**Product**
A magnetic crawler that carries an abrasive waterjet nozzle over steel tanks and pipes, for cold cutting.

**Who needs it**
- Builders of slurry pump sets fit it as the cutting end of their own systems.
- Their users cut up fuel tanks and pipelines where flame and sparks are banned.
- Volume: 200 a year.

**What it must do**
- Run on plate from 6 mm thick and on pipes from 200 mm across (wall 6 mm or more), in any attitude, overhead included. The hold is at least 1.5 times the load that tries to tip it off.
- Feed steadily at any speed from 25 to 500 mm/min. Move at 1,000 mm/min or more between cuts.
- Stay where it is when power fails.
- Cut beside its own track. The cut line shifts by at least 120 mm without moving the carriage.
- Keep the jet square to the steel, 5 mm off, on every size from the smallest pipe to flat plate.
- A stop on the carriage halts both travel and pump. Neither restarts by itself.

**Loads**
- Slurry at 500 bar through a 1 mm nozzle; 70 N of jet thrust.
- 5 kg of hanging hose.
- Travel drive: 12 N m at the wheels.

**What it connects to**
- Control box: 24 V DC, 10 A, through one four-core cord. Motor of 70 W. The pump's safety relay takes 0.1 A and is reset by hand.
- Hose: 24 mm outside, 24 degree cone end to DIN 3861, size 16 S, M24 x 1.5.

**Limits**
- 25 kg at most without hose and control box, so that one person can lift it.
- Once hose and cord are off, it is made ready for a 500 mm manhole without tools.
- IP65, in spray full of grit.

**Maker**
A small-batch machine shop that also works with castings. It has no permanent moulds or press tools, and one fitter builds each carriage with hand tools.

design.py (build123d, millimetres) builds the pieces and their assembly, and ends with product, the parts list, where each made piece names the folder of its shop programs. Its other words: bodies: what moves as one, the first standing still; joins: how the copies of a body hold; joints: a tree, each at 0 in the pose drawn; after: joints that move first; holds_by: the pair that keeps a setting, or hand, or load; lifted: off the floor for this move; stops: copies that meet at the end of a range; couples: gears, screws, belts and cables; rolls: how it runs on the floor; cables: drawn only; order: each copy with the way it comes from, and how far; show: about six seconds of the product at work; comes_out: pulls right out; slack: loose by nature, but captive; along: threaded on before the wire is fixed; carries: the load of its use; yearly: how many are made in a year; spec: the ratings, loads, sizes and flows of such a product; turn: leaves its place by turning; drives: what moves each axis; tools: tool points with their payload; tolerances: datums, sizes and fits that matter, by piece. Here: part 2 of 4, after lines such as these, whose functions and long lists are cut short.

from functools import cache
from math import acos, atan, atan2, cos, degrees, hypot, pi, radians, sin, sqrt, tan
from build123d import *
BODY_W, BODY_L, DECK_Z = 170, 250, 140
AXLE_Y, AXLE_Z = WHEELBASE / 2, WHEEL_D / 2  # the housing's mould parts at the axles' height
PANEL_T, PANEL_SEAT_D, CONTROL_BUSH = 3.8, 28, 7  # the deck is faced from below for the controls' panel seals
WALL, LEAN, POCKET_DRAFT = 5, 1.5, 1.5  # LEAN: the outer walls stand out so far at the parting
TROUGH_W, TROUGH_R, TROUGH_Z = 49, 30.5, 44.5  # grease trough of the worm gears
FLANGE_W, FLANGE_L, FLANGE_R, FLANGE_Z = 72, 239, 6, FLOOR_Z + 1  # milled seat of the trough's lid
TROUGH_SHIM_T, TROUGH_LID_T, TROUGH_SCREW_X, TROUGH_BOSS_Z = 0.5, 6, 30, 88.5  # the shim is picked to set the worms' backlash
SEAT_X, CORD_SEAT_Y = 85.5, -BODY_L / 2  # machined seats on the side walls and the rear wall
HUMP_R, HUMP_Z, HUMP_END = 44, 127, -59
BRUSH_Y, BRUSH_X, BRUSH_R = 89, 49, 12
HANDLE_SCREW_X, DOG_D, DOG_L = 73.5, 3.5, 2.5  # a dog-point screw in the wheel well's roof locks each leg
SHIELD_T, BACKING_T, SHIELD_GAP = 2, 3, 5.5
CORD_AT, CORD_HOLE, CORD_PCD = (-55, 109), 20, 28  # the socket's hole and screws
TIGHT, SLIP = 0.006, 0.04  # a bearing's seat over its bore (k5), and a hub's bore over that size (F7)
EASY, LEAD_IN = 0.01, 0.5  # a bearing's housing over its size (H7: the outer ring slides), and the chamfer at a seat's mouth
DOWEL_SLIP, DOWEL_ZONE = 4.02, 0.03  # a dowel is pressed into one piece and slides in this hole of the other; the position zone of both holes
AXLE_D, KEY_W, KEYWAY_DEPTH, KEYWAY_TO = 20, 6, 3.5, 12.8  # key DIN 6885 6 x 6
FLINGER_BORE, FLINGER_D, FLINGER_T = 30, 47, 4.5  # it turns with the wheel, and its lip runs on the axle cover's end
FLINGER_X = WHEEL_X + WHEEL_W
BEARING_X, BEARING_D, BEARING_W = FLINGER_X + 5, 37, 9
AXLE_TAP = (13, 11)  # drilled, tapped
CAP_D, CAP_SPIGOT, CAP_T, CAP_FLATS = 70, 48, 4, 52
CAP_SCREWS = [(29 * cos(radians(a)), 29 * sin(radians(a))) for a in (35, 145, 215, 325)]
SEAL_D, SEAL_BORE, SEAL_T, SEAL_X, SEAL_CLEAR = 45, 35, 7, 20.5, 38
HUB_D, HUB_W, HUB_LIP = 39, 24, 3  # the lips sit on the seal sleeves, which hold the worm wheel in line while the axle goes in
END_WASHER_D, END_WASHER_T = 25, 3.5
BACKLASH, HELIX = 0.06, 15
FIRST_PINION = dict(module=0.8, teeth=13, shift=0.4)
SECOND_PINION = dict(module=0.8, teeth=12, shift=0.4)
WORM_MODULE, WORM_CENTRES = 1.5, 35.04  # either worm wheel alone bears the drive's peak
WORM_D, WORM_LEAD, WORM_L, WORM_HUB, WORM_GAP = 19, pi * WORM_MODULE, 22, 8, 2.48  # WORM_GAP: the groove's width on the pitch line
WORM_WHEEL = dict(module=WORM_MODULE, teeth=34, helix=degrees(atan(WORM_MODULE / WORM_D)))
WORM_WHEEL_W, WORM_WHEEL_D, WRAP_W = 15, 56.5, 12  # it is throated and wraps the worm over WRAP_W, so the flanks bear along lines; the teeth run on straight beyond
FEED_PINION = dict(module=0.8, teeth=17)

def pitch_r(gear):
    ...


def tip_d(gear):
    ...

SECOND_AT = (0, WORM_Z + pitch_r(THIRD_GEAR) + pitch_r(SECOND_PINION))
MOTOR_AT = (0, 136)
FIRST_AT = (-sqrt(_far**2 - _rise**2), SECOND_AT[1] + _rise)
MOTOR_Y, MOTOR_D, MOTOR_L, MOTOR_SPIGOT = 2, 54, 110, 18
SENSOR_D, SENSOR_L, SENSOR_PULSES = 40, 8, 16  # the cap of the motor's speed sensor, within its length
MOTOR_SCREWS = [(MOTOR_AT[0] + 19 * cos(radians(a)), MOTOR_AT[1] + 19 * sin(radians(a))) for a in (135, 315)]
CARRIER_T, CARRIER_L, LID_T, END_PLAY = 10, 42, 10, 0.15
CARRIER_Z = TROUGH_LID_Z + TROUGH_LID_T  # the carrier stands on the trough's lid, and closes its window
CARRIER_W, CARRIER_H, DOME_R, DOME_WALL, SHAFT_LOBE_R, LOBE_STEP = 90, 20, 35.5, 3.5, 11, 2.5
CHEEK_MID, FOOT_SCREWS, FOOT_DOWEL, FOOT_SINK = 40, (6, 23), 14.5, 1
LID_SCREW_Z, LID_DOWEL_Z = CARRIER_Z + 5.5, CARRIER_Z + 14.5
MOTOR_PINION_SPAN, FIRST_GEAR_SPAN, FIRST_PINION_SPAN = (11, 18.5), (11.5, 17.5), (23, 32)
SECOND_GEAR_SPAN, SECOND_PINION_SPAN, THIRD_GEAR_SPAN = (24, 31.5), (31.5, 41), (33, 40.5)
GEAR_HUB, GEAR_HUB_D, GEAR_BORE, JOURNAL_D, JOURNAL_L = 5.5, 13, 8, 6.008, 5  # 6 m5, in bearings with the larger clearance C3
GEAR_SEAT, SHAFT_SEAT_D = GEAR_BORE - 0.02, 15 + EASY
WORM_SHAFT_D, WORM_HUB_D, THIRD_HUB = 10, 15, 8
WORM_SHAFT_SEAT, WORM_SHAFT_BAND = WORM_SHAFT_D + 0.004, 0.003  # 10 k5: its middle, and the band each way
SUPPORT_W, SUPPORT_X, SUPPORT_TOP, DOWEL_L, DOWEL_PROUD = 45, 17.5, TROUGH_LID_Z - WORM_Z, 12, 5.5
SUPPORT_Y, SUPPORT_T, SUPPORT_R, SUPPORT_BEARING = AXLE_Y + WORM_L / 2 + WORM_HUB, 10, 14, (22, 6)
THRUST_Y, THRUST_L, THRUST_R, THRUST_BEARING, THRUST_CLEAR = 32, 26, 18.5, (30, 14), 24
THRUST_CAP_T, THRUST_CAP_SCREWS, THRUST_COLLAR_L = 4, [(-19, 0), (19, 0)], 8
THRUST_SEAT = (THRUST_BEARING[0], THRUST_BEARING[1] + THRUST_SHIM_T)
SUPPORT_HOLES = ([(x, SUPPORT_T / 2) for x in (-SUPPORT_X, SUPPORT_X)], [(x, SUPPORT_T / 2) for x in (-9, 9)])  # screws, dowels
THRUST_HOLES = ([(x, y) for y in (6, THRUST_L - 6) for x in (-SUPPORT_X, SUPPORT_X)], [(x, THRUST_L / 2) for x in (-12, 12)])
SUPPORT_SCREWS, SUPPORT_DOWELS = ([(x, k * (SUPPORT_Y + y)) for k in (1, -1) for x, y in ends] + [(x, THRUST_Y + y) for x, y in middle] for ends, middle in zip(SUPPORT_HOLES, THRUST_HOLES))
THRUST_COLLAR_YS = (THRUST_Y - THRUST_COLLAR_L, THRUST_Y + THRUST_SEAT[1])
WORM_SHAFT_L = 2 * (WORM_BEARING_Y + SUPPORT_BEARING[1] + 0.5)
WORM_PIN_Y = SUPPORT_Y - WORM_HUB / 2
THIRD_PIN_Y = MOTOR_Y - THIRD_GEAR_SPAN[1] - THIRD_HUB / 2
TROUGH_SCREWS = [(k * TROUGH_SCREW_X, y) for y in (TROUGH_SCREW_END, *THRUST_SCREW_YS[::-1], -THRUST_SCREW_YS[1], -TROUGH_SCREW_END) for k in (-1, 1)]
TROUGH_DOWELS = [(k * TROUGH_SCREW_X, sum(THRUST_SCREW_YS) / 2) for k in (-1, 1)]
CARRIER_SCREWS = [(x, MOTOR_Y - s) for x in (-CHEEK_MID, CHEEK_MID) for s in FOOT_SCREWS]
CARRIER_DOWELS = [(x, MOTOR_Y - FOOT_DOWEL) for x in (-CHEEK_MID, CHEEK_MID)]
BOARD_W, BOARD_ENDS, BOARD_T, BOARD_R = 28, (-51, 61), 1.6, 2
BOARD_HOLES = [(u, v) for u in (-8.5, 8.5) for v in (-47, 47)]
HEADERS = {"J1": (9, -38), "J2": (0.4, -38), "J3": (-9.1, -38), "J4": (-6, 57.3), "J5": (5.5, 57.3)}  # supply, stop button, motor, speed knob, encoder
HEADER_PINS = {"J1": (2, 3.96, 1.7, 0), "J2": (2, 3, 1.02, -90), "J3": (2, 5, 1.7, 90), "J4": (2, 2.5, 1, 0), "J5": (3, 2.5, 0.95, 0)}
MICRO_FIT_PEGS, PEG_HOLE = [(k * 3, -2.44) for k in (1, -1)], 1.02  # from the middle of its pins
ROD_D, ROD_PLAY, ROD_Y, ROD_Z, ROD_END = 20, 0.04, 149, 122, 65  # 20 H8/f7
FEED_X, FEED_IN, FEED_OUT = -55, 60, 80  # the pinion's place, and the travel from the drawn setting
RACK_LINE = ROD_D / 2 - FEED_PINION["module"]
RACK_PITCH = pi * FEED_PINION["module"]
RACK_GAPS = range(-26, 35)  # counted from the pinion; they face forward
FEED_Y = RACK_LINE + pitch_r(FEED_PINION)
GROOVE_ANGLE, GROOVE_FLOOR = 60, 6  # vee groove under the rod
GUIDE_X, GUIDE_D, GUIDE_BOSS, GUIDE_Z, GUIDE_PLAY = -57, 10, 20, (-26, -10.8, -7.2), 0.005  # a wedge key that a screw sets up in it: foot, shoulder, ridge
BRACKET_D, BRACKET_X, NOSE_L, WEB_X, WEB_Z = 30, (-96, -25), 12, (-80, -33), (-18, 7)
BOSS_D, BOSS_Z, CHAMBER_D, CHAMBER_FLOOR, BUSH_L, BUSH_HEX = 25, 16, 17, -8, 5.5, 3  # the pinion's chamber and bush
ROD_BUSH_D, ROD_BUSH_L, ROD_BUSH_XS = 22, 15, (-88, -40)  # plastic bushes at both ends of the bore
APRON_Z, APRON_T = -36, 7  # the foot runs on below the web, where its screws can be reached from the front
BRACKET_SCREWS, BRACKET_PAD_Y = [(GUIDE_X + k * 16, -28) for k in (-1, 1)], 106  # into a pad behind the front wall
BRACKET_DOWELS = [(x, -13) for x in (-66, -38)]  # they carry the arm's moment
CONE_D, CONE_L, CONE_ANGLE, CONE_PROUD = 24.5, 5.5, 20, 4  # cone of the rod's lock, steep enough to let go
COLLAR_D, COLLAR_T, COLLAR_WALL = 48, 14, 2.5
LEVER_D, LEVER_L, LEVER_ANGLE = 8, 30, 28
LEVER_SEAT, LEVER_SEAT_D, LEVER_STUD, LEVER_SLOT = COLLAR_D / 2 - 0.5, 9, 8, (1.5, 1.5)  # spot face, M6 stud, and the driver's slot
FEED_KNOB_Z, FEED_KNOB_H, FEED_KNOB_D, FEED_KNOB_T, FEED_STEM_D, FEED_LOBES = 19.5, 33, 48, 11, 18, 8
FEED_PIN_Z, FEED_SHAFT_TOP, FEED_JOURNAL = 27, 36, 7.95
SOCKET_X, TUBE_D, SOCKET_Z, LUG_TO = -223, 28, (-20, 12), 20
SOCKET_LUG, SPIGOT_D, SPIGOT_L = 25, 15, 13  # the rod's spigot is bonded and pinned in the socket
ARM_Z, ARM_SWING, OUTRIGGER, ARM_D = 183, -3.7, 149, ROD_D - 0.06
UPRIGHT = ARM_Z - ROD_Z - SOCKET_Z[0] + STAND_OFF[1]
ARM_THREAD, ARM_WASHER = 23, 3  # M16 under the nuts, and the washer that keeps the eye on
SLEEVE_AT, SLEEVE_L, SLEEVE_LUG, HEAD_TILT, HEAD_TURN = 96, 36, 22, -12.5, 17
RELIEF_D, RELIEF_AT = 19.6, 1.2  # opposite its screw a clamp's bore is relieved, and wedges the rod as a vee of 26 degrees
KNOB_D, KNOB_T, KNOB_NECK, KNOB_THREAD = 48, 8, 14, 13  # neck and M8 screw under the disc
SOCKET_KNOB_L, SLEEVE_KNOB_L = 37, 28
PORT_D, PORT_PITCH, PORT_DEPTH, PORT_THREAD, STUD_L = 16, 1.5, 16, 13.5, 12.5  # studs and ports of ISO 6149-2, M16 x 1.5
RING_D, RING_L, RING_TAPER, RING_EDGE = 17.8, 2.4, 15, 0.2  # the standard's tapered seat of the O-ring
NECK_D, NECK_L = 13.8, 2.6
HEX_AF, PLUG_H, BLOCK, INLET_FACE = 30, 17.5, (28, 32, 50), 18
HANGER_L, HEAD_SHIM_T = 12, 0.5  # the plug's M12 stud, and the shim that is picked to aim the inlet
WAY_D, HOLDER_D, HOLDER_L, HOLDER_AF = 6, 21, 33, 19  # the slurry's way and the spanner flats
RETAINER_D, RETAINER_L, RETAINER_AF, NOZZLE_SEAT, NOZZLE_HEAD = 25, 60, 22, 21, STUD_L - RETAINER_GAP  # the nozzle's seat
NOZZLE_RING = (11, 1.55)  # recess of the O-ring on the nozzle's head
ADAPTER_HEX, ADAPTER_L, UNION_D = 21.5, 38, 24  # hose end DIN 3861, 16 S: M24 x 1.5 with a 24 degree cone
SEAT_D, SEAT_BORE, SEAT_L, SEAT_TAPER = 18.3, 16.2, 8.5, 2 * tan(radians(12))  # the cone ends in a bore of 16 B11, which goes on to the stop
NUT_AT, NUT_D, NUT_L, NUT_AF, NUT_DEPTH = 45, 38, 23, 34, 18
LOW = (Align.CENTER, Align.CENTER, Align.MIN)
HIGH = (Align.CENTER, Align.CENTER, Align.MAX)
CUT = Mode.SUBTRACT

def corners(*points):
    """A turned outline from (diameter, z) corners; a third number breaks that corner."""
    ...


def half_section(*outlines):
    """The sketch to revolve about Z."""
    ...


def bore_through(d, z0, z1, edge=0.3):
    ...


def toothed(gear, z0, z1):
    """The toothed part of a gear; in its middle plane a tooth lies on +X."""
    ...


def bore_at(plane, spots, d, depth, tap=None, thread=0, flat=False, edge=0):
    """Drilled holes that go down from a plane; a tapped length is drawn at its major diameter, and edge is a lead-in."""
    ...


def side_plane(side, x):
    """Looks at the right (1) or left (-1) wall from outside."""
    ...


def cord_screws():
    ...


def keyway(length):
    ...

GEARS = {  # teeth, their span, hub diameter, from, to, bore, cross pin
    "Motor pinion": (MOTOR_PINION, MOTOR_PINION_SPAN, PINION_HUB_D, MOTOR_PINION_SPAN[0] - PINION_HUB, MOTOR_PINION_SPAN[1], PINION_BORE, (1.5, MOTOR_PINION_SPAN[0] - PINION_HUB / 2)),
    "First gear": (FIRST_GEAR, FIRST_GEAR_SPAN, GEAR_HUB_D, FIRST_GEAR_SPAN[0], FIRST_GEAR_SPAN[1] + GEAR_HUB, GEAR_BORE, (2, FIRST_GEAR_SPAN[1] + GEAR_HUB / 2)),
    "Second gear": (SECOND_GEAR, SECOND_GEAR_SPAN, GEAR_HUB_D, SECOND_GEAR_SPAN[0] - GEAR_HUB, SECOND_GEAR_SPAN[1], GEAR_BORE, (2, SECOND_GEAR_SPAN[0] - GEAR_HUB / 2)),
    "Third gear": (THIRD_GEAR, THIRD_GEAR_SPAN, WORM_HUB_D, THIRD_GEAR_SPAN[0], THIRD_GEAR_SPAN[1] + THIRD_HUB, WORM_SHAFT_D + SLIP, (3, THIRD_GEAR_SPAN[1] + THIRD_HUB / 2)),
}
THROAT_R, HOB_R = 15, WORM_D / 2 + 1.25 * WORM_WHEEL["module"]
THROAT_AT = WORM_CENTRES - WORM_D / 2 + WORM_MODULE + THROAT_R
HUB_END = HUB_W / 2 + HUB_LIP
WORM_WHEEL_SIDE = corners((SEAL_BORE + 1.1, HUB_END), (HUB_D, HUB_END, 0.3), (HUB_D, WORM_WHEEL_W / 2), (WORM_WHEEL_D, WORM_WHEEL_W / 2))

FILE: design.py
WORM_WHEEL_BLANK = [(d, -z) for d, z in WORM_WHEEL_SIDE] + WORM_WHEEL_SIDE[::-1]
WORM_WHEEL_BORE = [*bore_through(SEAL_BORE + 0.1, -HUB_END, -HUB_W / 2, LEAD_IN)[:2], (SEAL_BORE + 0.1, -HUB_W / 2), *bore_through(AXLE_D + SLIP, -HUB_W / 2, HUB_W / 2, LEAD_IN),
                   (SEAL_BORE + 0.1, HUB_W / 2), *bore_through(SEAL_BORE + 0.1, HUB_W / 2, HUB_END, LEAD_IN)[2:]]


def worm_gap(z):
    """What the thread of a hob like the worm sweeps out of the wheel at the height z; the gap lies on +X."""
    rolling, screw, flank = WORM_WHEEL["module"] * WORM_WHEEL["teeth"] / 2, WORM_LEAD / (2 * pi), tan(radians(20))
    root = WORM_CENTRES - sqrt(HOB_R**2 - z**2)
    top = min(root + 2.3 * WORM_WHEEL["module"], WORM_WHEEL_D / 2 - 0.2)
    spot = lambda r, angle: Vector(r * cos(angle), r * sin(angle), z)

    def touch(x, side):
        """Radius and angle at which the thread's flank touches the wheel, x from the wheel's axis."""
        off = WORM_CENTRES - x
        r = hypot(off, z)
        y = side * ((WORM_LEAD / 2 + BACKLASH) / 2 - (r - WORM_D / 2) * flank) + screw * atan(z / off)
        contact = (rolling - x) / (side * flank * off / r + screw * z / r**2)
        return hypot(x, contact), atan2(contact, x) - (contact - y) / rolling

    edges, feet, heads = [], [], []
    for side in (1, -1):
        points = [touch(x, side) for x in (root + 0.1, (root + top) / 2, top)]
        feet.append(spot(root, points[0][1] - side * 0.03 / root))
        heads.append(spot(top + 1, points[-1][1]))
        edges += [Edge.make_line(feet[-1], spot(*points[0])), Edge.make_three_point_arc(*(spot(*p) for p in points)), Edge.make_line(spot(*points[-1]), heads[-1])]
    return Wire([*edges, Edge.make_line(*feet), Edge.make_line(*heads)])


def make_worm_wheel():
    run_on = (WORM_WHEEL_W - WRAP_W) / 2 + 0.2
    twist = degrees(run_on * tan(radians(WORM_WHEEL["helix"])) / pitch_r(WORM_WHEEL))
    sections = [worm_gap(k * WRAP_W / 4) for k in range(-2, 3)]
    gashes = [Solid.make_loft([end, Pos(0, 0, k * run_on) * Rot(0, 0, k * twist) * end]) for k, end in ((-1, sections[0]), (1, sections[-1]))]
    gap = Solid.make_loft(sections).fuse(*gashes)
    with BuildPart() as part:
        revolve(half_section(WORM_WHEEL_BLANK, WORM_WHEEL_BORE[::-1]))
        Torus(THROAT_AT, THROAT_R, mode=CUT)
        with PolarLocations(0, WORM_WHEEL["teeth"], 180 / WORM_WHEEL["teeth"]):
            add(gap, mode=CUT, clean=False)
        add(keyway(HUB_W), mode=CUT, clean=False)
    return part.part


# z = 0 lies on the housing's seat; the spigot holds the bearing, and its hard-anodised end is the flinger's track.
CAP_IN, CAP_SHOULDER, CAP_SEAT_D = FLINGER_X + FLINGER_T - SEAT_X, BEARING_X + BEARING_W + 0.1 - SEAT_X, BEARING_D + EASY
AXLE_COVER = corners((BEARING_D + 1, CAP_IN), (CAP_SPIGOT - 0.03, CAP_IN, 0.8), (CAP_SPIGOT - 0.03, 0), (CAP_D, 0), (CAP_D, CAP_T, 0.4), (0, CAP_T))
AXLE_COVER_BORE = [(BEARING_D + 1, CAP_IN), (CAP_SEAT_D, CAP_IN + LEAD_IN), (CAP_SEAT_D, CAP_SHOULDER), (BEARING_D - 4, CAP_SHOULDER), (BEARING_D - 4, 1), (0, 1)]


def make_axle_cover():
    with BuildPart() as part:
        revolve(half_section(AXLE_COVER, AXLE_COVER_BORE[::-1]))
        Box(2 * CAP_D, CAP_FLATS, 60, mode=Mode.INTERSECT)
        with Locations(*[(x, y, CAP_T) for x, y in CAP_SCREWS]):
            CounterSinkHole(4.5 / 2, 9 / 2, counter_sink_angle=90)
    return part.part


END_WASHER = corners((5.5, 0), (END_WASHER_D, 0, 0.3), (END_WASHER_D, END_WASHER_T, 0.3), (11.2, END_WASHER_T), (5.5, END_WASHER_T - 2.85))


def make_end_washer():
    with BuildPart() as part:
        revolve(half_section(END_WASHER))
    return part.part


# ================================================================ gear train
WORM_END, WORM_CREST = WORM_L / 2 + WORM_HUB, WORM_D + 2 * WORM_MODULE
WORM = corners((10.6, -WORM_L / 2), (WORM_HUB_D, -WORM_L / 2), (WORM_CREST, 2 - WORM_L / 2), (WORM_CREST, WORM_L / 2 - 2), (WORM_HUB_D, WORM_L / 2), (WORM_HUB_D, WORM_END, 0.3), (10.6, WORM_END))
WORM_BORE = bore_through(WORM_SHAFT_D + SLIP, -WORM_L / 2, WORM_END)
WORM_ROOT = WORM_D - 2.5 * WORM_MODULE
WORM_TIP = WORM_GAP - (WORM_D - WORM_ROOT) * tan(radians(20))  # the groove's width at its floor


def make_worm():
    """One start, right-handed, module 1.5; the groove crosses +X at z = 0."""
    over = WORM_CREST + 1
    mouth = WORM_TIP + (over - WORM_ROOT) * tan(radians(20))
    section = half_section([(WORM_ROOT, -WORM_TIP / 2), (over, -mouth / 2), (over, mouth / 2), (WORM_ROOT, WORM_TIP / 2)])
    turn = Solid.sweep(section, Edge.make_helix(WORM_LEAD, WORM_LEAD, WORM_D / 2), is_frenet=True)
    with BuildPart() as part:
        revolve(Rot(0, 0, 90) * half_section(WORM, WORM_BORE[::-1]))
        for k in range(-3, 3):
            add(Pos(0, 0, k * WORM_LEAD) * turn, mode=CUT, clean=False)
        with Locations((0, 0, WORM_END - WORM_HUB / 2)):
            Cylinder(3 / 2, WORM_D, rotation=(0, 90, 0), mode=CUT)
    return part.part


WORM_SHAFT = corners((0, -WORM_SHAFT_L / 2), (WORM_SHAFT_SEAT, -WORM_SHAFT_L / 2, 0.6), (WORM_SHAFT_SEAT, WORM_SHAFT_L / 2, 0.6), (0, WORM_SHAFT_L / 2))
WORM_SHAFT_PINS = (-WORM_PIN_Y, -THIRD_PIN_Y, WORM_PIN_Y, *(-y - THRUST_COLLAR_L / 2 for y in THRUST_COLLAR_YS))  # z runs rearward


def make_worm_shaft():
    with BuildPart() as part:
        revolve(half_section(WORM_SHAFT))
        with Locations(*[(0, 0, z) for z in WORM_SHAFT_PINS]):
            Cylinder(3 / 2, WORM_D, rotation=(0, 90, 0), mode=CUT)
    return part.part


def countershaft_blank(pinion, span):
    z0, z1 = CARRIER_T + END_PLAY, CARRIER_L - END_PLAY
    return corners((0, z0 - JOURNAL_L + 0.3), (JOURNAL_D, z0 - JOURNAL_L + 0.3, 0.4), (JOURNAL_D, z0), (GEAR_SEAT, z0, 0.3), (GEAR_SEAT, span[0]), (tip_d(pinion), span[0]),
                   (tip_d(pinion), span[1]), (GEAR_SEAT, span[1]), (GEAR_SEAT, z1, 0.3), (JOURNAL_D, z1), (JOURNAL_D, z1 + JOURNAL_L - 0.3, 0.4), (0, z1 + JOURNAL_L - 0.3))


COUNTERSHAFTS = {"First countershaft": (FIRST_PINION, FIRST_PINION_SPAN, GEARS["First gear"][-1]), "Second countershaft": (SECOND_PINION, SECOND_PINION_SPAN, GEARS["Second gear"][-1])}


def countershaft(pinion, span, pin):
    teeth = toothed(pinion, *span)
    with BuildPart() as part:
        revolve(half_section([(min(d, GEAR_SEAT), z) for d, z in countershaft_blank(pinion, span)]))
        add(teeth)
        with Locations((0, 0, pin[1])):
            Cylinder(pin[0] / 2, GEAR_HUB_D, rotation=(0, 90, 0), mode=CUT)
    return part.part


def make_first_countershaft():
    return countershaft(*COUNTERSHAFTS["First countershaft"])


def make_second_countershaft():
    return countershaft(*COUNTERSHAFTS["Second countershaft"])


@cache
def carrier_outline():
    """A bar under a dome, with a lobe that hangs through the trough's lid; x and y are the carriage's x and z."""
    with BuildSketch() as sketch:
        with Locations((0, HUMP_Z)):
            Circle(DOME_R)
        with Locations((0, CARRIER_Z)):
            Rectangle(CARRIER_W, DOME_R, align=(Align.CENTER, Align.MAX), mode=CUT)
            Rectangle(CARRIER_W, CARRIER_H, align=(Align.CENTER, Align.MIN))
        with Locations(SECOND_AT):
            Circle(SHAFT_LOBE_R)
        fillet([v for v in sketch.vertices() if abs(v.X) < CHEEK_MID and min(abs(v.Y - CARRIER_Z), abs(v.Y - CARRIER_Z - CARRIER_H)) < 0.01], 6.5)
    return sketch.sketch


LID_SCREWS = [(x, LID_SCREW_Z) for x in (-CHEEK_MID, CHEEK_MID)]
LID_DOWELS = [(x, LID_DOWEL_Z) for x in (-CHEEK_MID, CHEEK_MID)]
CARRIER_FOOT, CHEEK_TOP = Plane((0, CARRIER_Z, 0), (1, 0, 0), (0, -1, 0)), Plane((0, CARRIER_Z + CARRIER_H, 0), (1, 0, 0), (0, 1, 0))


def lobe_step(z):
    """What is milled off the lobe from the height z up, so that the foot covers the end of the window."""
    return Pos(0, CARRIER_Z, z) * Box(CARRIER_W, DOME_R, LOBE_STEP, align=(Align.CENTER, Align.MAX, Align.MIN), mode=Mode.PRIVATE)


def bearing_pockets(plane):
    """Seats for two bearings 696, relieved behind their inner rings."""
    shafts = [plane.to_local_coords(Vector(*p, 0)) for p in (FIRST_AT, SECOND_AT)]
    shafts = [(p.X, p.Y) for p in shafts]
    return bore_at(plane, shafts, SHAFT_SEAT_D, JOURNAL_L, flat=True, edge=LEAD_IN) + bore_at(plane, shafts, 12, JOURNAL_L + 0.8, flat=True)


def make_gear_carrier():
    """A closed case for the fast gears, which opens only into the trough."""
    with BuildPart() as part:
        extrude(carrier_outline(), CARRIER_L, dir=(0, 0, 1))
        with BuildSketch(Plane.XY.offset(CARRIER_T)):
            with Locations((0, HUMP_Z)):
                Circle(DOME_R - DOME_WALL)
            with Locations(SECOND_AT):
                Circle(SHAFT_LOBE_R + 2)
        extrude(amount=CARRIER_L, mode=CUT)
        inside, end = Plane.XY.offset(CARRIER_T), Plane.XY.offset(CARRIER_L)
        holes = bearing_pockets(inside) + bore_at(Plane.YX, [MOTOR_AT[::-1]], MOTOR_SPIGOT, CARRIER_T, flat=True, edge=LEAD_IN)
        holes += bore_at(inside, MOTOR_SCREWS, 4.5, CARRIER_T) + bore_at(inside, MOTOR_SCREWS, 8, 4.5, flat=True)
        holes += bore_at(end, LID_SCREWS, 3.3, 12.5, 4, 11.2) + bore_at(end, LID_DOWELS, 4, 9)
        screws = [(x, y - MOTOR_Y) for x, y in CARRIER_SCREWS]
        holes += bore_at(CHEEK_TOP, screws, 4.5, CARRIER_H) + bore_at(CHEEK_TOP.offset(8), screws, 8, 8 + FOOT_SINK, flat=True)
        holes += bore_at(CARRIER_FOOT, [(x, MOTOR_Y - y) for x, y in CARRIER_DOWELS], DOWEL_SLIP, 8)
        add([*holes, lobe_step(0)], mode=CUT)
    return part.part


def make_carrier_lid():
    with BuildPart() as part:
        extrude(carrier_outline(), LID_T, dir=(0, 0, 1))
        outside = Plane.XY.offset(LID_T)
        add(bearing_pockets(Plane.YX) + bore_at(outside, LID_SCREWS, 4.5, LID_T) + bore_at(outside, LID_DOWELS, DOWEL_SLIP, LID_T), mode=CUT)
        add(lobe_step(LID_T - LOBE_STEP), mode=CUT)
    return part.part


CARRIER_MIDDLE = MOTOR_Y - (CARRIER_L + LID_T) / 2


@cache
def trough_lid_outline(ears):
    with BuildSketch() as sketch:
        RectangleRounded(FLANGE_W - 1, FLANGE_L - 1, FLANGE_R)
        if ears:
            with Locations((0, CARRIER_MIDDLE)):
                Rectangle(CARRIER_W, CARRIER_L + LID_T)
            fillet([v for v in sketch.vertices() if abs(v.X) < FLANGE_W / 2 and abs(v.Y) < AXLE_Y], 6.5)
    return sketch.sketch


@cache
def gear_window():
    with BuildSketch() as sketch:
        with Locations((0, CARRIER_MIDDLE)):
            RectangleRounded(SUPPORT_W + 1, CARRIER_L + LID_T - 2 * LOBE_STEP + 1, 4.5)
    return sketch.sketch


def make_trough_lid():
    """Shuts the grease in, and carries worm shaft and gear carrier."""
    with BuildPart() as part:
        extrude(trough_lid_outline(True), TROUGH_LID_T)
        extrude(gear_window(), TROUGH_LID_T, mode=CUT)
        for screws, d in ((TROUGH_SCREWS, 4), (SUPPORT_SCREWS, 5)):
            with Locations(*[(x, y, TROUGH_LID_T) for x, y in screws]):
                CounterSinkHole((d + 0.5) / 2, 2.24 * d / 2, counter_sink_angle=90)
        with Locations(*CARRIER_DOWELS, *CARRIER_SCREWS):
            Hole(4 / 2)
        with Locations(*TROUGH_DOWELS, *SUPPORT_DOWELS):
            Hole(DOWEL_SLIP / 2)
    return part.part


def make_trough_shim():
    with BuildPart() as part:
        with BuildSketch():
            add(trough_lid_outline(False))
            RectangleRounded(TROUGH_W, FLANGE_L - 8, 3, mode=CUT)
            with Locations(*TROUGH_SCREWS, *TROUGH_DOWELS):
                Circle(4.5 / 2, mode=CUT)
        extrude(amount=TROUGH_SHIM_T)
    return part.part


@cache
def support_outline(r, knee, top=SUPPORT_TOP):
    """A block that tapers from the height knee to the round about the worm shaft."""
    x = SUPPORT_W / 2
    angle = atan2(knee, x) - acos(r / hypot(x, knee))
    u, v = r * cos(angle), r * sin(angle)
    with BuildSketch() as sketch:
        with BuildLine():
            Polyline((u, v), (x, knee), (x, top), (-x, top), (-x, knee), (-u, v))
            ThreePointArc((-u, v), (0, -r), (u, v))
        make_face()
    return sketch.sketch


SUPPORT_SHAPE, THRUST_SHAPE = (SUPPORT_R, 5), (THRUST_R, -4.5)
THRUST_CAP_SHAPE = (*THRUST_SHAPE, THRUST_R - 1)
SUPPORT_TAP, SUPPORT_DOWEL_DEPTH, THRUST_CAP_TAP = (11, 9.5), DOWEL_L - DOWEL_PROUD + 1, (10.5, 9.2)  # drilled, tapped


def support_holes(screws, dowels):
    top = Plane((0, SUPPORT_TOP, 0), (-1, 0, 0), (0, 1, 0))
    return bore_at(top, screws, 4.2, SUPPORT_TAP[0], 5, SUPPORT_TAP[1]) + bore_at(top, dowels, 4, SUPPORT_DOWEL_DEPTH)

def make_worm_support():
    with BuildPart() as part:
        extrude(support_outline(*SUPPORT_SHAPE), SUPPORT_T, dir=(0, 0, 1))
        add(bore_at(Plane.YX, [(0, 0)], SUPPORT_BEARING[0] + EASY, SUPPORT_T, flat=True, edge=LEAD_IN) + support_holes(*SUPPORT_HOLES), mode=CUT)
    return part.part


def make_thrust_support():
    with BuildPart() as part:
        extrude(support_outline(*THRUST_SHAPE), THRUST_L, dir=(0, 0, 1))
        holes = bore_at(Plane.YX, [(0, 0)], THRUST_SEAT[0] + EASY, THRUST_SEAT[1], flat=True, edge=LEAD_IN) + bore_at(Plane.YX, [(0, 0)], THRUST_CLEAR, THRUST_L, flat=True)
        holes += bore_at(Plane.YX, [p[::-1] for p in THRUST_CAP_SCREWS], 3.3, THRUST_CAP_TAP[0], 4, THRUST_CAP_TAP[1])
        add(holes + support_holes(*THRUST_HOLES), mode=CUT)
    return part.part


def make_thrust_cap():
    with BuildPart() as part:
        extrude(support_outline(*THRUST_CAP_SHAPE), THRUST_CAP_T, dir=(0, 0, 1))
        Hole(THRUST_CLEAR / 2)
        with Locations(*THRUST_CAP_SCREWS):
            Hole(4.3 / 2)
    return part.part


THRUST_COLLAR = corners((WORM_SHAFT_D + 0.64, 0), (WORM_HUB_D, 0, 0.3), (WORM_HUB_D, THRUST_COLLAR_L, 0.3), (WORM_SHAFT_D + 0.64, THRUST_COLLAR_L))
THRUST_COLLAR_BORE = bore_through(WORM_SHAFT_D + SLIP, 0, THRUST_COLLAR_L)


def make_thrust_collar():
    with BuildPart() as part:
        revolve(half_section(THRUST_COLLAR, THRUST_COLLAR_BORE[::-1]))
        with Locations((0, 0, THRUST_COLLAR_L / 2)):
            Cylinder(3 / 2, WORM_D, rotation=(0, 90, 0), mode=CUT)
    return part.part


# ================================================================ arm
NOSE_END, CONE_SMALL = BRACKET_X[0], CONE_D - 2 * CONE_L * tan(radians(CONE_ANGLE))
BRACKET_BACK, FOOT_STOCK = BODY_L / 2 - ROD_Y, 2.2
# The nose carries M30 x 1.5; z runs along the rod.
BRACKET_NOSE = [(BRACKET_D - 2, NOSE_END), (BRACKET_D, NOSE_END + 1), (BRACKET_D, NOSE_END + NOSE_L - 3), (BRACKET_D - 2.4, NOSE_END + NOSE_L - 3), (BRACKET_D - 2.4, NOSE_END + NOSE_L), (BRACKET_D, NOSE_END + NOSE_L)]
BRACKET_CONE = [(CONE_D, NOSE_END), (CONE_SMALL, NOSE_END + CONE_L), (CONE_SMALL, ROD_BUSH_XS[0])]
BRACKET_BORE = [*BRACKET_CONE, (ROD_BUSH_D, ROD_BUSH_XS[0]), (ROD_BUSH_D, BRACKET_X[1] - LEAD_IN), (ROD_BUSH_D + 2 * LEAD_IN, BRACKET_X[1])]
GUIDE_TAP, APRON_SPOT_D = (15.5, 12.7), 11  # drilled, tapped
ALONG_X = Rot(0, 90, 0)


def bracket_casting(stock=0):
    """The bracket with so much stock on its ends, foot and boss; its mould parts through the rod's axis."""
    shoulder, low, high, end = NOSE_END + NOSE_L, WEB_Z[0], BOSS_Z + stock, BRACKET_X[1] + 2 * stock
    nose = [(BRACKET_D + 2 * stock, NOSE_END - 2 * stock), (BRACKET_D + 2 * stock, shoulder - stock), (BRACKET_D, shoulder)] if stock else BRACKET_NOSE
    sleeve = Solid.revolve(half_section([(0, nose[0][1]), *nose, (BRACKET_D, end), (0, end)]), 360, Axis.Z)
    with BuildPart() as part:
        add(ALONG_X * sleeve)
        for to in (low, WEB_Z[1]):
            with BuildSketch():
                with Locations((sum(WEB_X) / 2, BRACKET_BACK - FOOT_STOCK)):
                    Rectangle(WEB_X[1] - WEB_X[0], 7 - BRACKET_BACK + FOOT_STOCK, align=(Align.CENTER, Align.MIN))
            extrude(amount=to, taper=POCKET_DRAFT)
        for to in (low, high):
            with BuildSketch():
                with Locations((FEED_X, FEED_Y)):
                    Circle(BOSS_D / 2)
            extrude(amount=to, taper=POCKET_DRAFT)
        with BuildSketch():
            with Locations((sum(WEB_X) / 2, BRACKET_BACK - FOOT_STOCK)):
                Rectangle(WEB_X[1] - WEB_X[0], FOOT_STOCK + APRON_T + 2, align=(Align.CENTER, Align.MIN))
            with Locations((GUIDE_X, 0)):
                Circle(GUIDE_BOSS / 2 + 1)
                Rectangle(GUIDE_BOSS / 2, -BRACKET_BACK, align=(Align.CENTER, Align.MAX))
        extrude(amount=APRON_Z - stock, taper=POCKET_DRAFT)
    return part.part


def make_rod_bracket():
    bore = ALONG_X * Solid.revolve(half_section([(0, NOSE_END), *BRACKET_BORE, (0, BRACKET_X[1])]), 360, Axis.Z)
    with BuildPart() as part:
        add(bracket_casting())
        split(bisect_by=Plane.XZ.offset(-BRACKET_BACK), keep=Keep.BOTTOM)
        top, pinion = Plane.XY.offset(BOSS_Z), [(FEED_X, FEED_Y)]
        holes = [bore] + bore_at(top, pinion, CHAMBER_D, BOSS_Z - CHAMBER_FLOOR, 18, BUSH_L + 1, flat=True) + bore_at(top, pinion, 8, BOSS_Z - WEB_Z[0])
        foot, under = Plane.XZ.offset(-BRACKET_BACK), Plane.YX.offset(-APRON_Z)
        holes += bore_at(foot, BRACKET_SCREWS, 6.6, APRON_T) + bore_at(foot.offset(-APRON_T), BRACKET_SCREWS, APRON_SPOT_D, 3, flat=True)
        holes += bore_at(foot, BRACKET_DOWELS, DOWEL_SLIP, 9)
        holes += bore_at(under, [(0, GUIDE_X)], 10.2, GUIDE_TAP[0], 12, GUIDE_TAP[1]) + bore_at(under, [(0, GUIDE_X)], GUIDE_D, -APRON_Z, flat=True)
        add(holes, mode=CUT)
    return part.part


CONE_GRIP, CONE_SLIT = 4.5, 2
CONE_RING = corners((ROD_D - ROD_PLAY, 0), (CONE_D, 0, 0.3), (CONE_D, CONE_PROUD),
                    (CONE_D - 2 * CONE_GRIP * tan(radians(CONE_ANGLE)), CONE_PROUD + CONE_GRIP), (ROD_D - ROD_PLAY, CONE_PROUD + CONE_GRIP))


def make_cone_ring():
    """The lock collar drives it into the bracket's cone, which closes it on the rod."""
    with BuildPart() as part:
        revolve(half_section(CONE_RING))
        with Locations((CONE_D / 2, 0, 0)):
            Box(CONE_D, CONE_SLIT, 30, mode=CUT)
    return part.part


LOCK_COLLAR = corners((21.5, 0), (COLLAR_D, 0, 0.8), (COLLAR_D, COLLAR_T, 0.8), (BRACKET_D, COLLAR_T))
COLLAR_THREAD = 9.2
LOCK_COLLAR_BORE = [(21.5, 0), (21.5, COLLAR_WALL), (BRACKET_D - 1.5, COLLAR_WALL), (BRACKET_D - 1.5, COLLAR_T - COLLAR_THREAD), (BRACKET_D, COLLAR_T - COLLAR_THREAD), (BRACKET_D, COLLAR_T)]


def make_lock_collar():
    with BuildPart() as part:
        revolve(half_section(LOCK_COLLAR, LOCK_COLLAR_BORE[::-1]))
        seat, lever = Plane.YZ.offset(LEVER_SEAT), [(0, COLLAR_T / 2)]
        add(bore_at(seat.offset(1), lever, LEVER_SEAT_D, 1, flat=True) + bore_at(seat, lever, 6, LEVER_SEAT / 2, flat=True), mode=CUT)
    return part.part


LEVER_RELIEF = (4.7, 1.6)
LOCK_LEVER = corners((0, -LEVER_STUD), (6, -LEVER_STUD, 0.7), (6, -LEVER_RELIEF[1]), (LEVER_RELIEF[0], -LEVER_RELIEF[1]), (LEVER_RELIEF[0], 0), (LEVER_D, 0), (LEVER_D, LEVER_L, 0.8), (0, LEVER_L))


def make_lock_lever():
    """Screwed home with thread locker; its shoulder, at z = 0, takes the hand's moment."""
    with BuildPart() as part:
        revolve(half_section(LOCK_LEVER))
        with Locations((0, 0, LEVER_L)):
            Box(2 * LEVER_D, *LEVER_SLOT, align=HIGH, mode=CUT)
    return part.part


ROD_SHOULDER, SPIGOT_FIT = SOCKET_X + SOCKET_LUG, SPIGOT_D - 0.03  # it turns in the socket until the pin lines it up
ROD_PIN_X = ROD_SHOULDER - SPIGOT_L / 2 + 0.5
CROSS_ROD = corners((0, ROD_SHOULDER - SPIGOT_L), (SPIGOT_FIT, ROD_SHOULDER - SPIGOT_L, 0.6), (SPIGOT_FIT, ROD_SHOULDER),
                    (ROD_D - ROD_PLAY, ROD_SHOULDER, 0.4), (ROD_D - ROD_PLAY, ROD_END, 1), (0, ROD_END))
GROOVE_SLOPE, GUIDE_FIT = tan(radians(GROOVE_ANGLE / 2)), GUIDE_D - 0.03
GUIDE_REACH = sqrt((GUIDE_FIT / 2) ** 2 - ((GUIDE_Z[2] + GROOVE_FLOOR) * GROOVE_SLOPE) ** 2)  # of the ridge, which meets the groove's ends
GROOVE_X = (GUIDE_X - FEED_IN - GUIDE_REACH, GUIDE_X + FEED_OUT + GUIDE_REACH)


def vee(depth, play=0):
    """The groove's section down to that depth under the rod's axis; x and y are the rod's y and z."""
    half = (depth - GROOVE_FLOOR) * GROOVE_SLOPE
    return Pos(0, -play / GROOVE_SLOPE) * Face(Wire.make_polygon([(0, -GROOVE_FLOOR), (-half, -depth), (half, -depth)]))


def make_cross_rod():
    rod = ALONG_X * Solid.revolve(half_section(CROSS_ROD), 360, Axis.Z)
    module, flank = FEED_PINION["module"], tan(radians(20))
    half = (RACK_PITCH / 2 + BACKLASH) / 2
    gap = [(k * (half + h * module * flank), RACK_LINE + h * module) for k, h in ((-1, -1.25), (1, -1.25), (1, 1.25), (-1, 1.25))]
    with BuildPart() as part:
        add(rod)
        with BuildSketch():
            with Locations(*[(FEED_X + k * RACK_PITCH, 0) for k in RACK_GAPS]):
                Polygon(*gap, align=None)
        extrude(amount=ROD_D, both=True, mode=CUT)
        extrude(Plane.YZ.offset(GROOVE_X[0]) * vee(ROD_D), GROOVE_X[1] - GROOVE_X[0], dir=(1, 0, 0), mode=CUT)
        with Locations(*[(x, 0, -ROD_D) for x in GROOVE_X]):
            Cone((ROD_D - GROOVE_FLOOR) * GROOVE_SLOPE, 0, ROD_D - GROOVE_FLOOR, rotation=(0, 0, 90), align=LOW, mode=CUT)
        with Locations((ROD_PIN_X, 0, 0)):
            Cylinder(4 / 2, ROD_D, mode=CUT)
    return part.part


GUIDE_KEY = corners((0, GUIDE_Z[0]), (GUIDE_FIT, GUIDE_Z[0], 0.4), (GUIDE_FIT, GUIDE_Z[2]), (0, GUIDE_Z[2]))


def make_guide_key():
    """Its ridge bears on both flanks of the rod's groove, so the arm can't roll; z = 0 is the rod's axis."""
    with BuildPart() as part:
        revolve(half_section(GUIDE_KEY))
        with BuildSketch(Plane.YZ):
            with Locations((0, GUIDE_Z[1])):
                Rectangle(2 * GUIDE_D, GUIDE_D, align=(Align.CENTER, Align.MIN))
            add(vee(ROD_D, GUIDE_PLAY), mode=CUT)
        extrude(amount=GUIDE_D, both=True, mode=CUT)
    return part.part


FEED_SPAN = (CHAMBER_FLOOR + 0.1, BOSS_Z - BUSH_L - 0.1)
FEED_SHAFT = corners((0, WEB_Z[0] + 1), (FEED_JOURNAL, WEB_Z[0] + 1, 0.5), (FEED_JOURNAL, FEED_SPAN[0]), (tip_d(FEED_PINION), FEED_SPAN[0]),
                     (tip_d(FEED_PINION), FEED_SPAN[1]), (FEED_JOURNAL, FEED_SPAN[1]), (FEED_JOURNAL, FEED_SHAFT_TOP, 0.5), (0, FEED_SHAFT_TOP))


def make_feed_pinion():
    teeth = toothed(FEED_PINION, *FEED_SPAN)
    with BuildPart() as part:
        revolve(half_section([(min(d, FEED_JOURNAL), z) for d, z in FEED_SHAFT]))
        add(teeth)
        with Locations((0, 0, FEED_PIN_Z)):
            Cylinder(3 / 2, 10, rotation=(0, 90, 0), mode=CUT)
    return part.part


def hexagon(across_flats, z0, z1):
    """A length of hexagon bar, with corners on X."""
    points = [(across_flats / sqrt(3) * cos(k * pi / 3), across_flats / sqrt(3) * sin(k * pi / 3), z0) for k in range(6)]
    return Solid.extrude(Face(Wire.make_polygon(points)), (0, 0, z1 - z0))


BUSH_AF = 21
FEED_BUSH = [(16.6, -BUSH_L), (18, 0.7 - BUSH_L), (18, -1.5), (16.4, -1.5), (16.4, 0), (BUSH_AF + 4, 0), (BUSH_AF + 4, BUSH_HEX - 1.2), (BUSH_AF - 0.2, BUSH_HEX)]
FEED_BUSH_BORE = bore_through(8, -BUSH_L, BUSH_HEX)


def make_feed_bush():
    with BuildPart() as part:
        revolve(half_section(FEED_BUSH, FEED_BUSH_BORE[::-1]))
        add(hexagon(BUSH_AF, -BUSH_L, BUSH_HEX), mode=Mode.INTERSECT)
    return part.part


FEED_KNOB = corners((8, 0), (FEED_STEM_D, 0, 0.5), (FEED_STEM_D, FEED_KNOB_H - FEED_KNOB_T), (FEED_KNOB_D, FEED_KNOB_H - FEED_KNOB_T, 1), (FEED_KNOB_D, FEED_KNOB_H - 3),
                    (40, FEED_KNOB_H - 2), (39, FEED_KNOB_H))
FEED_KNOB_DISH = [(36, FEED_KNOB_H), (32, FEED_KNOB_H - 1.2), (15, FEED_KNOB_H - 1.2), (15, FEED_KNOB_H - 2), (0, FEED_KNOB_H - 2)]
FEED_KNOB_BORE = FEED_SHAFT_TOP - FEED_KNOB_Z + 2
FLUTE_D, FLUTE_AT = 16, 28.5


def make_feed_knob():
    with BuildPart() as part:
        revolve(half_section([(0, 0), *FEED_KNOB], FEED_KNOB_DISH))
        add(bore_at(Plane.YX, [(0, 0)], 8, FEED_KNOB_BORE), mode=CUT)
        with PolarLocations(FLUTE_AT, FEED_LOBES):
            Cylinder(FLUTE_D / 2, 3 * FEED_KNOB_H, mode=CUT)
        with Locations((0, 0, FEED_PIN_Z - FEED_KNOB_Z)):
            Cylinder(3 / 2, FEED_KNOB_D, rotation=(0, 90, 0), mode=CUT)
    return part.part


LUG_W, BAND = 20, 20  # width of the loaded lug, and length of both along the tube


@cache
def lugged(lug):
    """A tube's outline with a lug for the clamp knob toward -X, and one of that reach toward +X."""
    with BuildSketch() as sketch:
        Circle(TUBE_D / 2)
        Rectangle(LUG_TO, KNOB_NECK, align=(Align.MAX, Align.CENTER))
        Rectangle(lug, LUG_W, align=(Align.MIN, Align.CENTER))
        fillet([v for v in sketch.vertices() if hypot(v.X, v.Y) < TUBE_D / 2 + 0.1 and abs(v.Y) > 1], 5.5)
    return sketch.sketch


def clamp_tube(z0, z1, lug, hole):
    with BuildPart() as part:
        revolve(half_section([(0, z0), (TUBE_D, z0), (TUBE_D, z1), (0, z1)]))
        extrude(lugged(lug), BAND / 2, both=True)
        revolve(half_section([(0, z0), *bore_through(ROD_D, z0, z1, 0.5), (0, z1)]), mode=CUT)
        with Locations((RELIEF_AT, 0, z0)):
            Cylinder(RELIEF_D / 2, z1 - z0, align=LOW, mode=CUT)
        add(bore_at(side_plane(-1, LUG_TO), [(0, 0)], 8, LUG_TO) + bore_at(side_plane(1, lug), [(0, 0)], hole, lug), mode=CUT)
    return part.part


def make_arm_socket():
    with BuildPart() as part:
        add(clamp_tube(*SOCKET_Z, SOCKET_LUG, SPIGOT_D))
        with Locations((ROD_PIN_X - SOCKET_X, 0, 0)):
            Cylinder(4 / 2, 2 * BAND, mode=CUT)
    return part.part


DRAIN_D = 5


def make_head_sleeve():
    with BuildPart() as part:
        add(clamp_tube(-SLEEVE_L / 2, SLEEVE_L / 2, SLEEVE_LUG, 12))
        add(bore_at(Plane.XZ.offset(TUBE_D), [(0, 0)], DRAIN_D, TUBE_D), mode=CUT)  # lets grit out
    return part.part


# The arm's two legs meet in a welded mitre with a ball corner; z = 0 is that corner.
UPRIGHT_ROD = corners((0, UPRIGHT), (ARM_D, UPRIGHT, 1), (ARM_D, 0))
OUTRIGGER_ROD = corners((0, OUTRIGGER + ARM_THREAD), (16, OUTRIGGER + ARM_THREAD, 1.3), (16, OUTRIGGER - ARM_WASHER), (ARM_D, OUTRIGGER - ARM_WASHER, 0.5), (ARM_D, 0))


def mitred_leg(outline):
    with BuildPart() as part:
        revolve(half_section(outline, [(0, 0)]))
        Sphere(ARM_D / 2, arc_size2=0, align=HIGH)
        split(bisect_by=Plane((0, 0, 0), z_dir=(-1, 0, 1)), keep=Keep.TOP)
    return part.part


def make_upright():
    with BuildPart() as part:
        add(mitred_leg(UPRIGHT_ROD))
        add(bore_at(Plane.XY.offset(UPRIGHT), [(0, 0)], 4.2, AXLE_TAP[0], 5, AXLE_TAP[1]), mode=CUT)
    return part.part


def make_outrigger():
    return mitred_leg(OUTRIGGER_ROD)


def disc_knob_outline(length):
    """z = 0 is the tip of its greased M8 screw; the disc's rim is knurled."""
    return corners((0, 0), (8, 0, 1), (8, KNOB_THREAD - 2), (6, KNOB_THREAD - 2), (6, KNOB_THREAD), (KNOB_NECK, KNOB_THREAD, 0.4), (KNOB_NECK, length - KNOB_T),
                   (KNOB_D, length - KNOB_T, 0.6), (KNOB_D, length, 0.6), (3, length), (0, length - 1.5))


def make_socket_knob():
    with BuildPart() as part:
        revolve(half_section(disc_knob_outline(SOCKET_KNOB_L)))
    return part.part


def make_sleeve_knob():
    with BuildPart() as part:
        revolve(half_section(disc_knob_outline(SLEEVE_KNOB_L)))
    return part.part


# ================================================================ cutting head
def stud(z, way, d=PORT_D, length=STUD_L, neck=NECK_D, relief=NECK_L):
    """A threaded end that stands on the shoulder at z, from its tip to that shoulder."""
    return [(d - 2, z + way * length), (d, z + way * (length - 1)), (d, z + way * relief), (neck, z + way * relief), (neck, z)]


def hex_edges(z0, z1):
    return [(HEX_AF - 0.6, z0), (HEX_AF + 5, z0 + 1.6), (HEX_AF + 5, z1 - 1.6), (HEX_AF - 0.6, z1)]


HEAD_PLUG = [*stud(0, -1), *hex_edges(0, PLUG_H), *stud(PLUG_H, 1, 12, HANGER_L, 9.8, 2.4)[::-1]]


def make_head_plug():
    """Closes the head's top port, and hangs it from the sleeve by M12 x 1.5."""
    with BuildPart() as part:
        revolve(half_section([(0, HEAD_PLUG[0][1]), *HEAD_PLUG, (0, HEAD_PLUG[-1][1])]))
        add(hexagon(HEX_AF, -20, 40), mode=Mode.INTERSECT)
    return part.part


PORTS = [Plane.XY.offset(BLOCK[2] / 2), Plane.YX.offset(BLOCK[2] / 2), Plane.XZ.offset(INLET_FACE)]


RING_FOOT_D = RING_D - 2 * RING_L * tan(radians(RING_TAPER))
PORT_SEAT = [(RING_D + 2 * RING_EDGE, 0), (RING_D - 2 * RING_EDGE * tan(radians(RING_TAPER)), -RING_EDGE), (RING_FOOT_D, -RING_L), (PORT_D - PORT_PITCH, -RING_L - (RING_FOOT_D - PORT_D + PORT_PITCH) / 2)]


def head_outline():
    with BuildSketch() as sketch:
        with Locations((0, BLOCK[1] / 2 - INLET_FACE)):
            Rectangle(*BLOCK[:2])
        fillet(sketch.vertices().group_by(Axis.Y)[-1], 10)
        fillet(sketch.vertices().group_by(Axis.Y)[0], 1.5)
    return sketch.sketch


def make_head_body():
    with BuildPart() as part:
        extrude(head_outline(), BLOCK[2] / 2, both=True)
        for port in PORTS:
            add(bore_at(port, [(0, 0)], PORT_D - PORT_PITCH, PORT_DEPTH, PORT_D, PORT_THREAD, flat=True), mode=CUT)
            add(port * Solid.revolve(half_section([(0, 0), *PORT_SEAT, (0, PORT_SEAT[-1][1])]), 360, Axis.Z), mode=CUT)
        Cylinder(WAY_D / 2, BLOCK[2], mode=CUT)
        add(bore_at(PORTS[2], [(0, 0)], WAY_D, INLET_FACE), mode=CUT)
    return part.part


NOZZLE_HOLDER = [*stud(0, -1), (HOLDER_D, 0), (HOLDER_D, HOLDER_L), *stud(HOLDER_L, 1)[::-1]]
HOLDER_FLATS = (13, 25)


def spanner_flats(across, z0, z1):
    return [Pos(0, k * (across / 2 + 5), (z0 + z1) / 2) * Box(60, 10, z1 - z0, mode=Mode.PRIVATE) for k in (1, -1)]


def make_nozzle_holder():
    with BuildPart() as part:
        revolve(half_section([(WAY_D, NOZZLE_HOLDER[0][1]), *NOZZLE_HOLDER, (WAY_D, NOZZLE_HOLDER[-1][1])]))
        add(spanner_flats(HOLDER_AF, *HOLDER_FLATS) + bore_at(Plane.YX.offset(STUD_L), [(0, 0)], *NOZZLE_RING, flat=True), mode=CUT)
    return part.part


RETAINER = [(9, -RETAINER_L), (11, 1.5 - RETAINER_L), (16.5, -46), (21.5, -30), (RETAINER_D, -12), (RETAINER_D, -0.6), (RETAINER_D - 1.2, 0)]
RETAINER_THREAD, RETAINER_FLATS, NOZZLE_D = PORT_THREAD, (-14, -4), 6


def make_nozzle_retainer():
    with BuildPart() as part:
        revolve(half_section([(NOZZLE_D + 0.2, -RETAINER_L), *RETAINER, (NOZZLE_D + 0.2, 0)]))
        add(bore_at(Plane.XY, [(0, 0)], PORT_D - PORT_PITCH, NOZZLE_SEAT, PORT_D, RETAINER_THREAD, flat=True), mode=CUT)
        add(spanner_flats(RETAINER_AF, *RETAINER_FLATS), mode=CUT)
    return part.part


ADAPTER = [*stud(0, -1), *hex_edges(0, ADAPTER_HEX), *stud(ADAPTER_HEX, 1, UNION_D, ADAPTER_L - ADAPTER_HEX, UNION_D - 2.3, 3)[::-1]]
ADAPTER_CONE = [(SEAT_D, ADAPTER_L), (SEAT_BORE, ADAPTER_L - (SEAT_D - SEAT_BORE) / SEAT_TAPER), (SEAT_BORE, ADAPTER_L - SEAT_L), (WAY_D, ADAPTER_L - SEAT_L)]


def make_hose_adapter():
    with BuildPart() as part:
        revolve(half_section([(WAY_D, -STUD_L), *ADAPTER, *ADAPTER_CONE]))
        add(hexagon(HEX_AF, -20, 50), mode=Mode.INTERSECT)
    return part.part


UNION_NUT = corners((UNION_D, 0), (NUT_D, 0, 1), (NUT_D, NUT_L, 1), (18, NUT_L))
NUT_THREAD = 14


def make_union_nut():
    with BuildPart() as part:
        revolve(half_section([(18, 0), *UNION_NUT]))
        add(bore_at(Plane.YX, [(0, 0)], UNION_D - 1.5, NUT_DEPTH, UNION_D, NUT_THREAD, flat=True) + spanner_flats(NUT_AF, -1, NUT_L + 1), mode=CUT)
    return part.part


# ================================================================ controls
CONTROL_KNOBS = {"Speed knob": (22, 14, 12), "Direction knob": (27, 17, 17)}  # skirt, grip, height
KNOB_LIFT, KNOB_SCREW_Z, KNOB_RECESS = 1.5, 6.5, (13.5, 2)


def control_knob_outline(skirt, grip, height):
    return corners((KNOB_RECESS[0], 0), (skirt, 0), (skirt, 3, 0.6), (grip, 3), (grip, height, 0.6), (6, height))


def control_knob(skirt, grip, height):
    with BuildPart() as part:
        revolve(half_section(control_knob_outline(skirt, grip, height), [(6, KNOB_RECESS[1]), KNOB_RECESS]))
        add(bore_at(Plane.YZ.offset(skirt), [(0, KNOB_SCREW_Z)], 3, skirt, flat=True), mode=CUT)
    return part.part


def make_speed_knob():
    return control_knob(*CONTROL_KNOBS["Speed knob"])


def make_direction_knob():
    return control_knob(*CONTROL_KNOBS["Direction knob"])


def make_speed_board():
    with BuildPart() as part:
        with BuildSketch():
            with Locations((0, sum(BOARD_ENDS) / 2)):
                RectangleRounded(BOARD_W, BOARD_ENDS[1] - BOARD_ENDS[0], BOARD_R)
            with Locations(*BOARD_HOLES):
                Circle(3.2 / 2, mode=CUT)
            for name, (count, pitch, hole, angle) in HEADER_PINS.items():
                with Locations(Pos(*HEADERS[name]) * Rot(0, 0, angle)), GridLocations(pitch, 0, count, 1):
                    Circle(hole / 2, mode=CUT)
            with Locations(HEADERS["J2"]), Locations(*MICRO_FIT_PEGS):
                Circle(PEG_HOLE / 2, mode=CUT)
        extrude(amount=BOARD_T)
    return part.part


# ================================================================ bought parts
def turned(*points):
    with BuildPart() as part:
        revolve(half_section(corners(*points)))
    return part.part


def ring(bore, d, length):
    return turned((bore, 0), (d, 0), (d, length), (bore, length))


@cache
def cap_screw(d, length):
    head, key = {4: (7, 3), 5: (8.5, 4), 6: (10, 5)}[d]
    with BuildPart() as part:
        add(turned((0, -length), (d, -length, 0.4), (d, 0), (head, 0), (head, d, 0.3), (0, d)))
        add(hexagon(key, 0.45 * d, d), mode=CUT)
    return part.part


@cache
def sunk_screw(d, length):
    with BuildPart() as part:
        add(turned((0, -length), (d, -length, 0.4), (d, -0.62 * d), (2.24 * d, 0), (0, 0)))
        add(hexagon(0.6 * d, -0.44 * d, 0), mode=CUT)
    return part.part


@cache
def pan_screw(d, length):
    head, high = {2: (4, 1.6), 3: (5.6, 2.4)}[d]
    with BuildPart() as part:
        add(turned((0, -length), (d, -length, 0.25), (d, 0), (head, 0), (head, 0.45 * high), (0.6 * head, high), (0, high)))
        with Locations(Pos(0, 0, high), Pos(0, 0, high) * Rot(0, 0, 90)):
            Box(d, 0.2 * d, high, mode=CUT)
    return part.part


@cache
def set_screw(d, length):
    with BuildPart() as part:
        add(turned((0, -length), (d, -length, 0.35), (d, 0), (0, 0)))
        add(hexagon(d / 2, -d / 2, 0), mode=CUT)
    return part.part


def make_dog_screw():
    with BuildPart() as part:
        add(turned((0, -10), (DOG_D, -10, 0.3), (DOG_D, DOG_L - 10), (5, DOG_L - 10, 0.4), (5, 0), (0, 0)))
        add(hexagon(2.5, -2.5, 0), mode=CUT)
    return part.part


@cache
def dowel(d, length):
    return turned((0, 0), (d, 0, d / 10), (d, length, d / 10), (0, length))


@cache
def spring_pin(d, length):
    return turned((0.6 * d, 0), (d, 0, d / 10), (d, length, d / 10), (0.6 * d, length))


def make_rivet():
    grip = SHIELD_T + BACKING_T
    return turned((0, -grip - 1.8), (3, -grip - 1.4), (5.2, -grip), (3, -grip), (3, 0), (5.2, 0), (3, 1.4), (0, 1.8))


def thin_nut(d):
    across, high = 1.5 * d, d / 2
    with BuildPart() as part:
        add(turned((d, 0), (across - 0.4, 0), (1.17 * across, high / 6), (1.17 * across, 5 * high / 6), (across - 0.4, high), (d, high)))
        add(hexagon(across, 0, high), mode=Mode.INTERSECT)
    return part.part


def make_dome_nut():
    with BuildPart() as part:
        add(turned((0, 0), (23.6, 0), (28, 1.5), (28, 11.5), (23.6, 13), (22.8, 13), (22.8, 20.6), (0, 20.6)))
        add(hexagon(24, 0, 32), mode=Mode.INTERSECT)
        with Locations((0, 0, 20.6)):
            Sphere(22.8 / 2, arc_size1=0, align=LOW)
        Cylinder(16 / 2, 19.2, align=LOW, mode=CUT)
    return part.part


def make_o_ring(bore, cord):
    with BuildPart() as part:
        Torus((bore + cord) / 2, cord / 2)
    return part.part


def make_flinger():
    """A steel shell that grips its sleeve, and the lip that stands out of it."""
    bore, shell = FLINGER_BORE - 0.1, FLINGER_T - 1
    return turned((bore, 0), (FLINGER_D, 0), (FLINGER_D, shell), (45, shell), (45, FLINGER_T), (42, FLINGER_T), (36, shell), (bore, shell))


def make_motor():
    """Its face is z = 0, and its body lies toward -z."""
    brushes = MOTOR_Y - BRUSH_Y
    with BuildPart() as part:
        add(turned((6.1, 2.5), (MOTOR_SPIGOT - 0.03, 2.5, 0.4), (MOTOR_SPIGOT - 0.03, 0), (MOTOR_D, 0, 1), (MOTOR_D, SENSOR_L - MOTOR_L, 2),
                   (SENSOR_D, SENSOR_L - MOTOR_L), (SENSOR_D, -MOTOR_L, 1), (0, -MOTOR_L), (0, -100.1), (6.1, -100.1)))
        with Locations(*[(k * 30, 0, brushes) for k in (1, -1)]):
            Cylinder(6, 10, rotation=(0, 90, 0))
        add(bore_at(Plane.XY, [(x - MOTOR_AT[0], y - MOTOR_AT[1]) for x, y in MOTOR_SCREWS], 4, 8, flat=True), mode=CUT)
    return part.part

def make_motor_rotor():
    _, _, _, seat, end, bore, (pin, at) = GEARS["Motor pinion"]
    with BuildPart() as part:
        add(turned((0, -100), (6, -100), (6, seat), (bore - 0.02, seat), (bore - 0.02, end, 0.3), (0, end)))
        with Locations((0, 0, at)):
            Cylinder(pin / 2, 10, rotation=(0, 90, 0), mode=CUT)
    return part.part


def make_control(d, depth):
    """A potentiometer or rotary switch; z = 0 lies under the deck, and its bush is M9 x 0.75."""
    with BuildPart() as part:
        add(turned((0, -depth), (d, -depth), (d, 0), (9, 0), (9, CONTROL_BUSH), (6.1, CONTROL_BUSH), (6.1, -5), (0, -5)))
        with Locations((0, d / 2 + 1, 3 - depth)):
            Box(14, 6, 2)
    return part.part


def make_control_shaft():
    return turned((0, -4.9), (5.96, -4.9), (5.96, 15, 0.4), (0, 15))


def make_panel_nut(d, across):
    with BuildPart() as part:
        add(hexagon(across, 0, 2))
        Cylinder(d / 2, 6, mode=CUT)
    return part.part


def make_stop_button():
    return turned((0, -18), (8, -18), (8, -10), (10, -10), (10, 0), (12, 0), (12, 8, 1), (7, 8), (7, 9), (4, 9), (0, 8.4))


def make_cord_socket():
    with BuildPart() as part:
        add(turned((0, -12), (12, -12), (12, -8), (19.6, -8), (19.6, 0), (34, 0), (34, 3), (20, 3), (20, 13), (15.2, 13), (15.2, 5), (0, 5)))
        with Locations(*[(x - CORD_AT[0], z - CORD_AT[1], 0) for x, z in cord_screws()]):
            Cylinder(3.4 / 2, 8, mode=CUT)
    return part.part
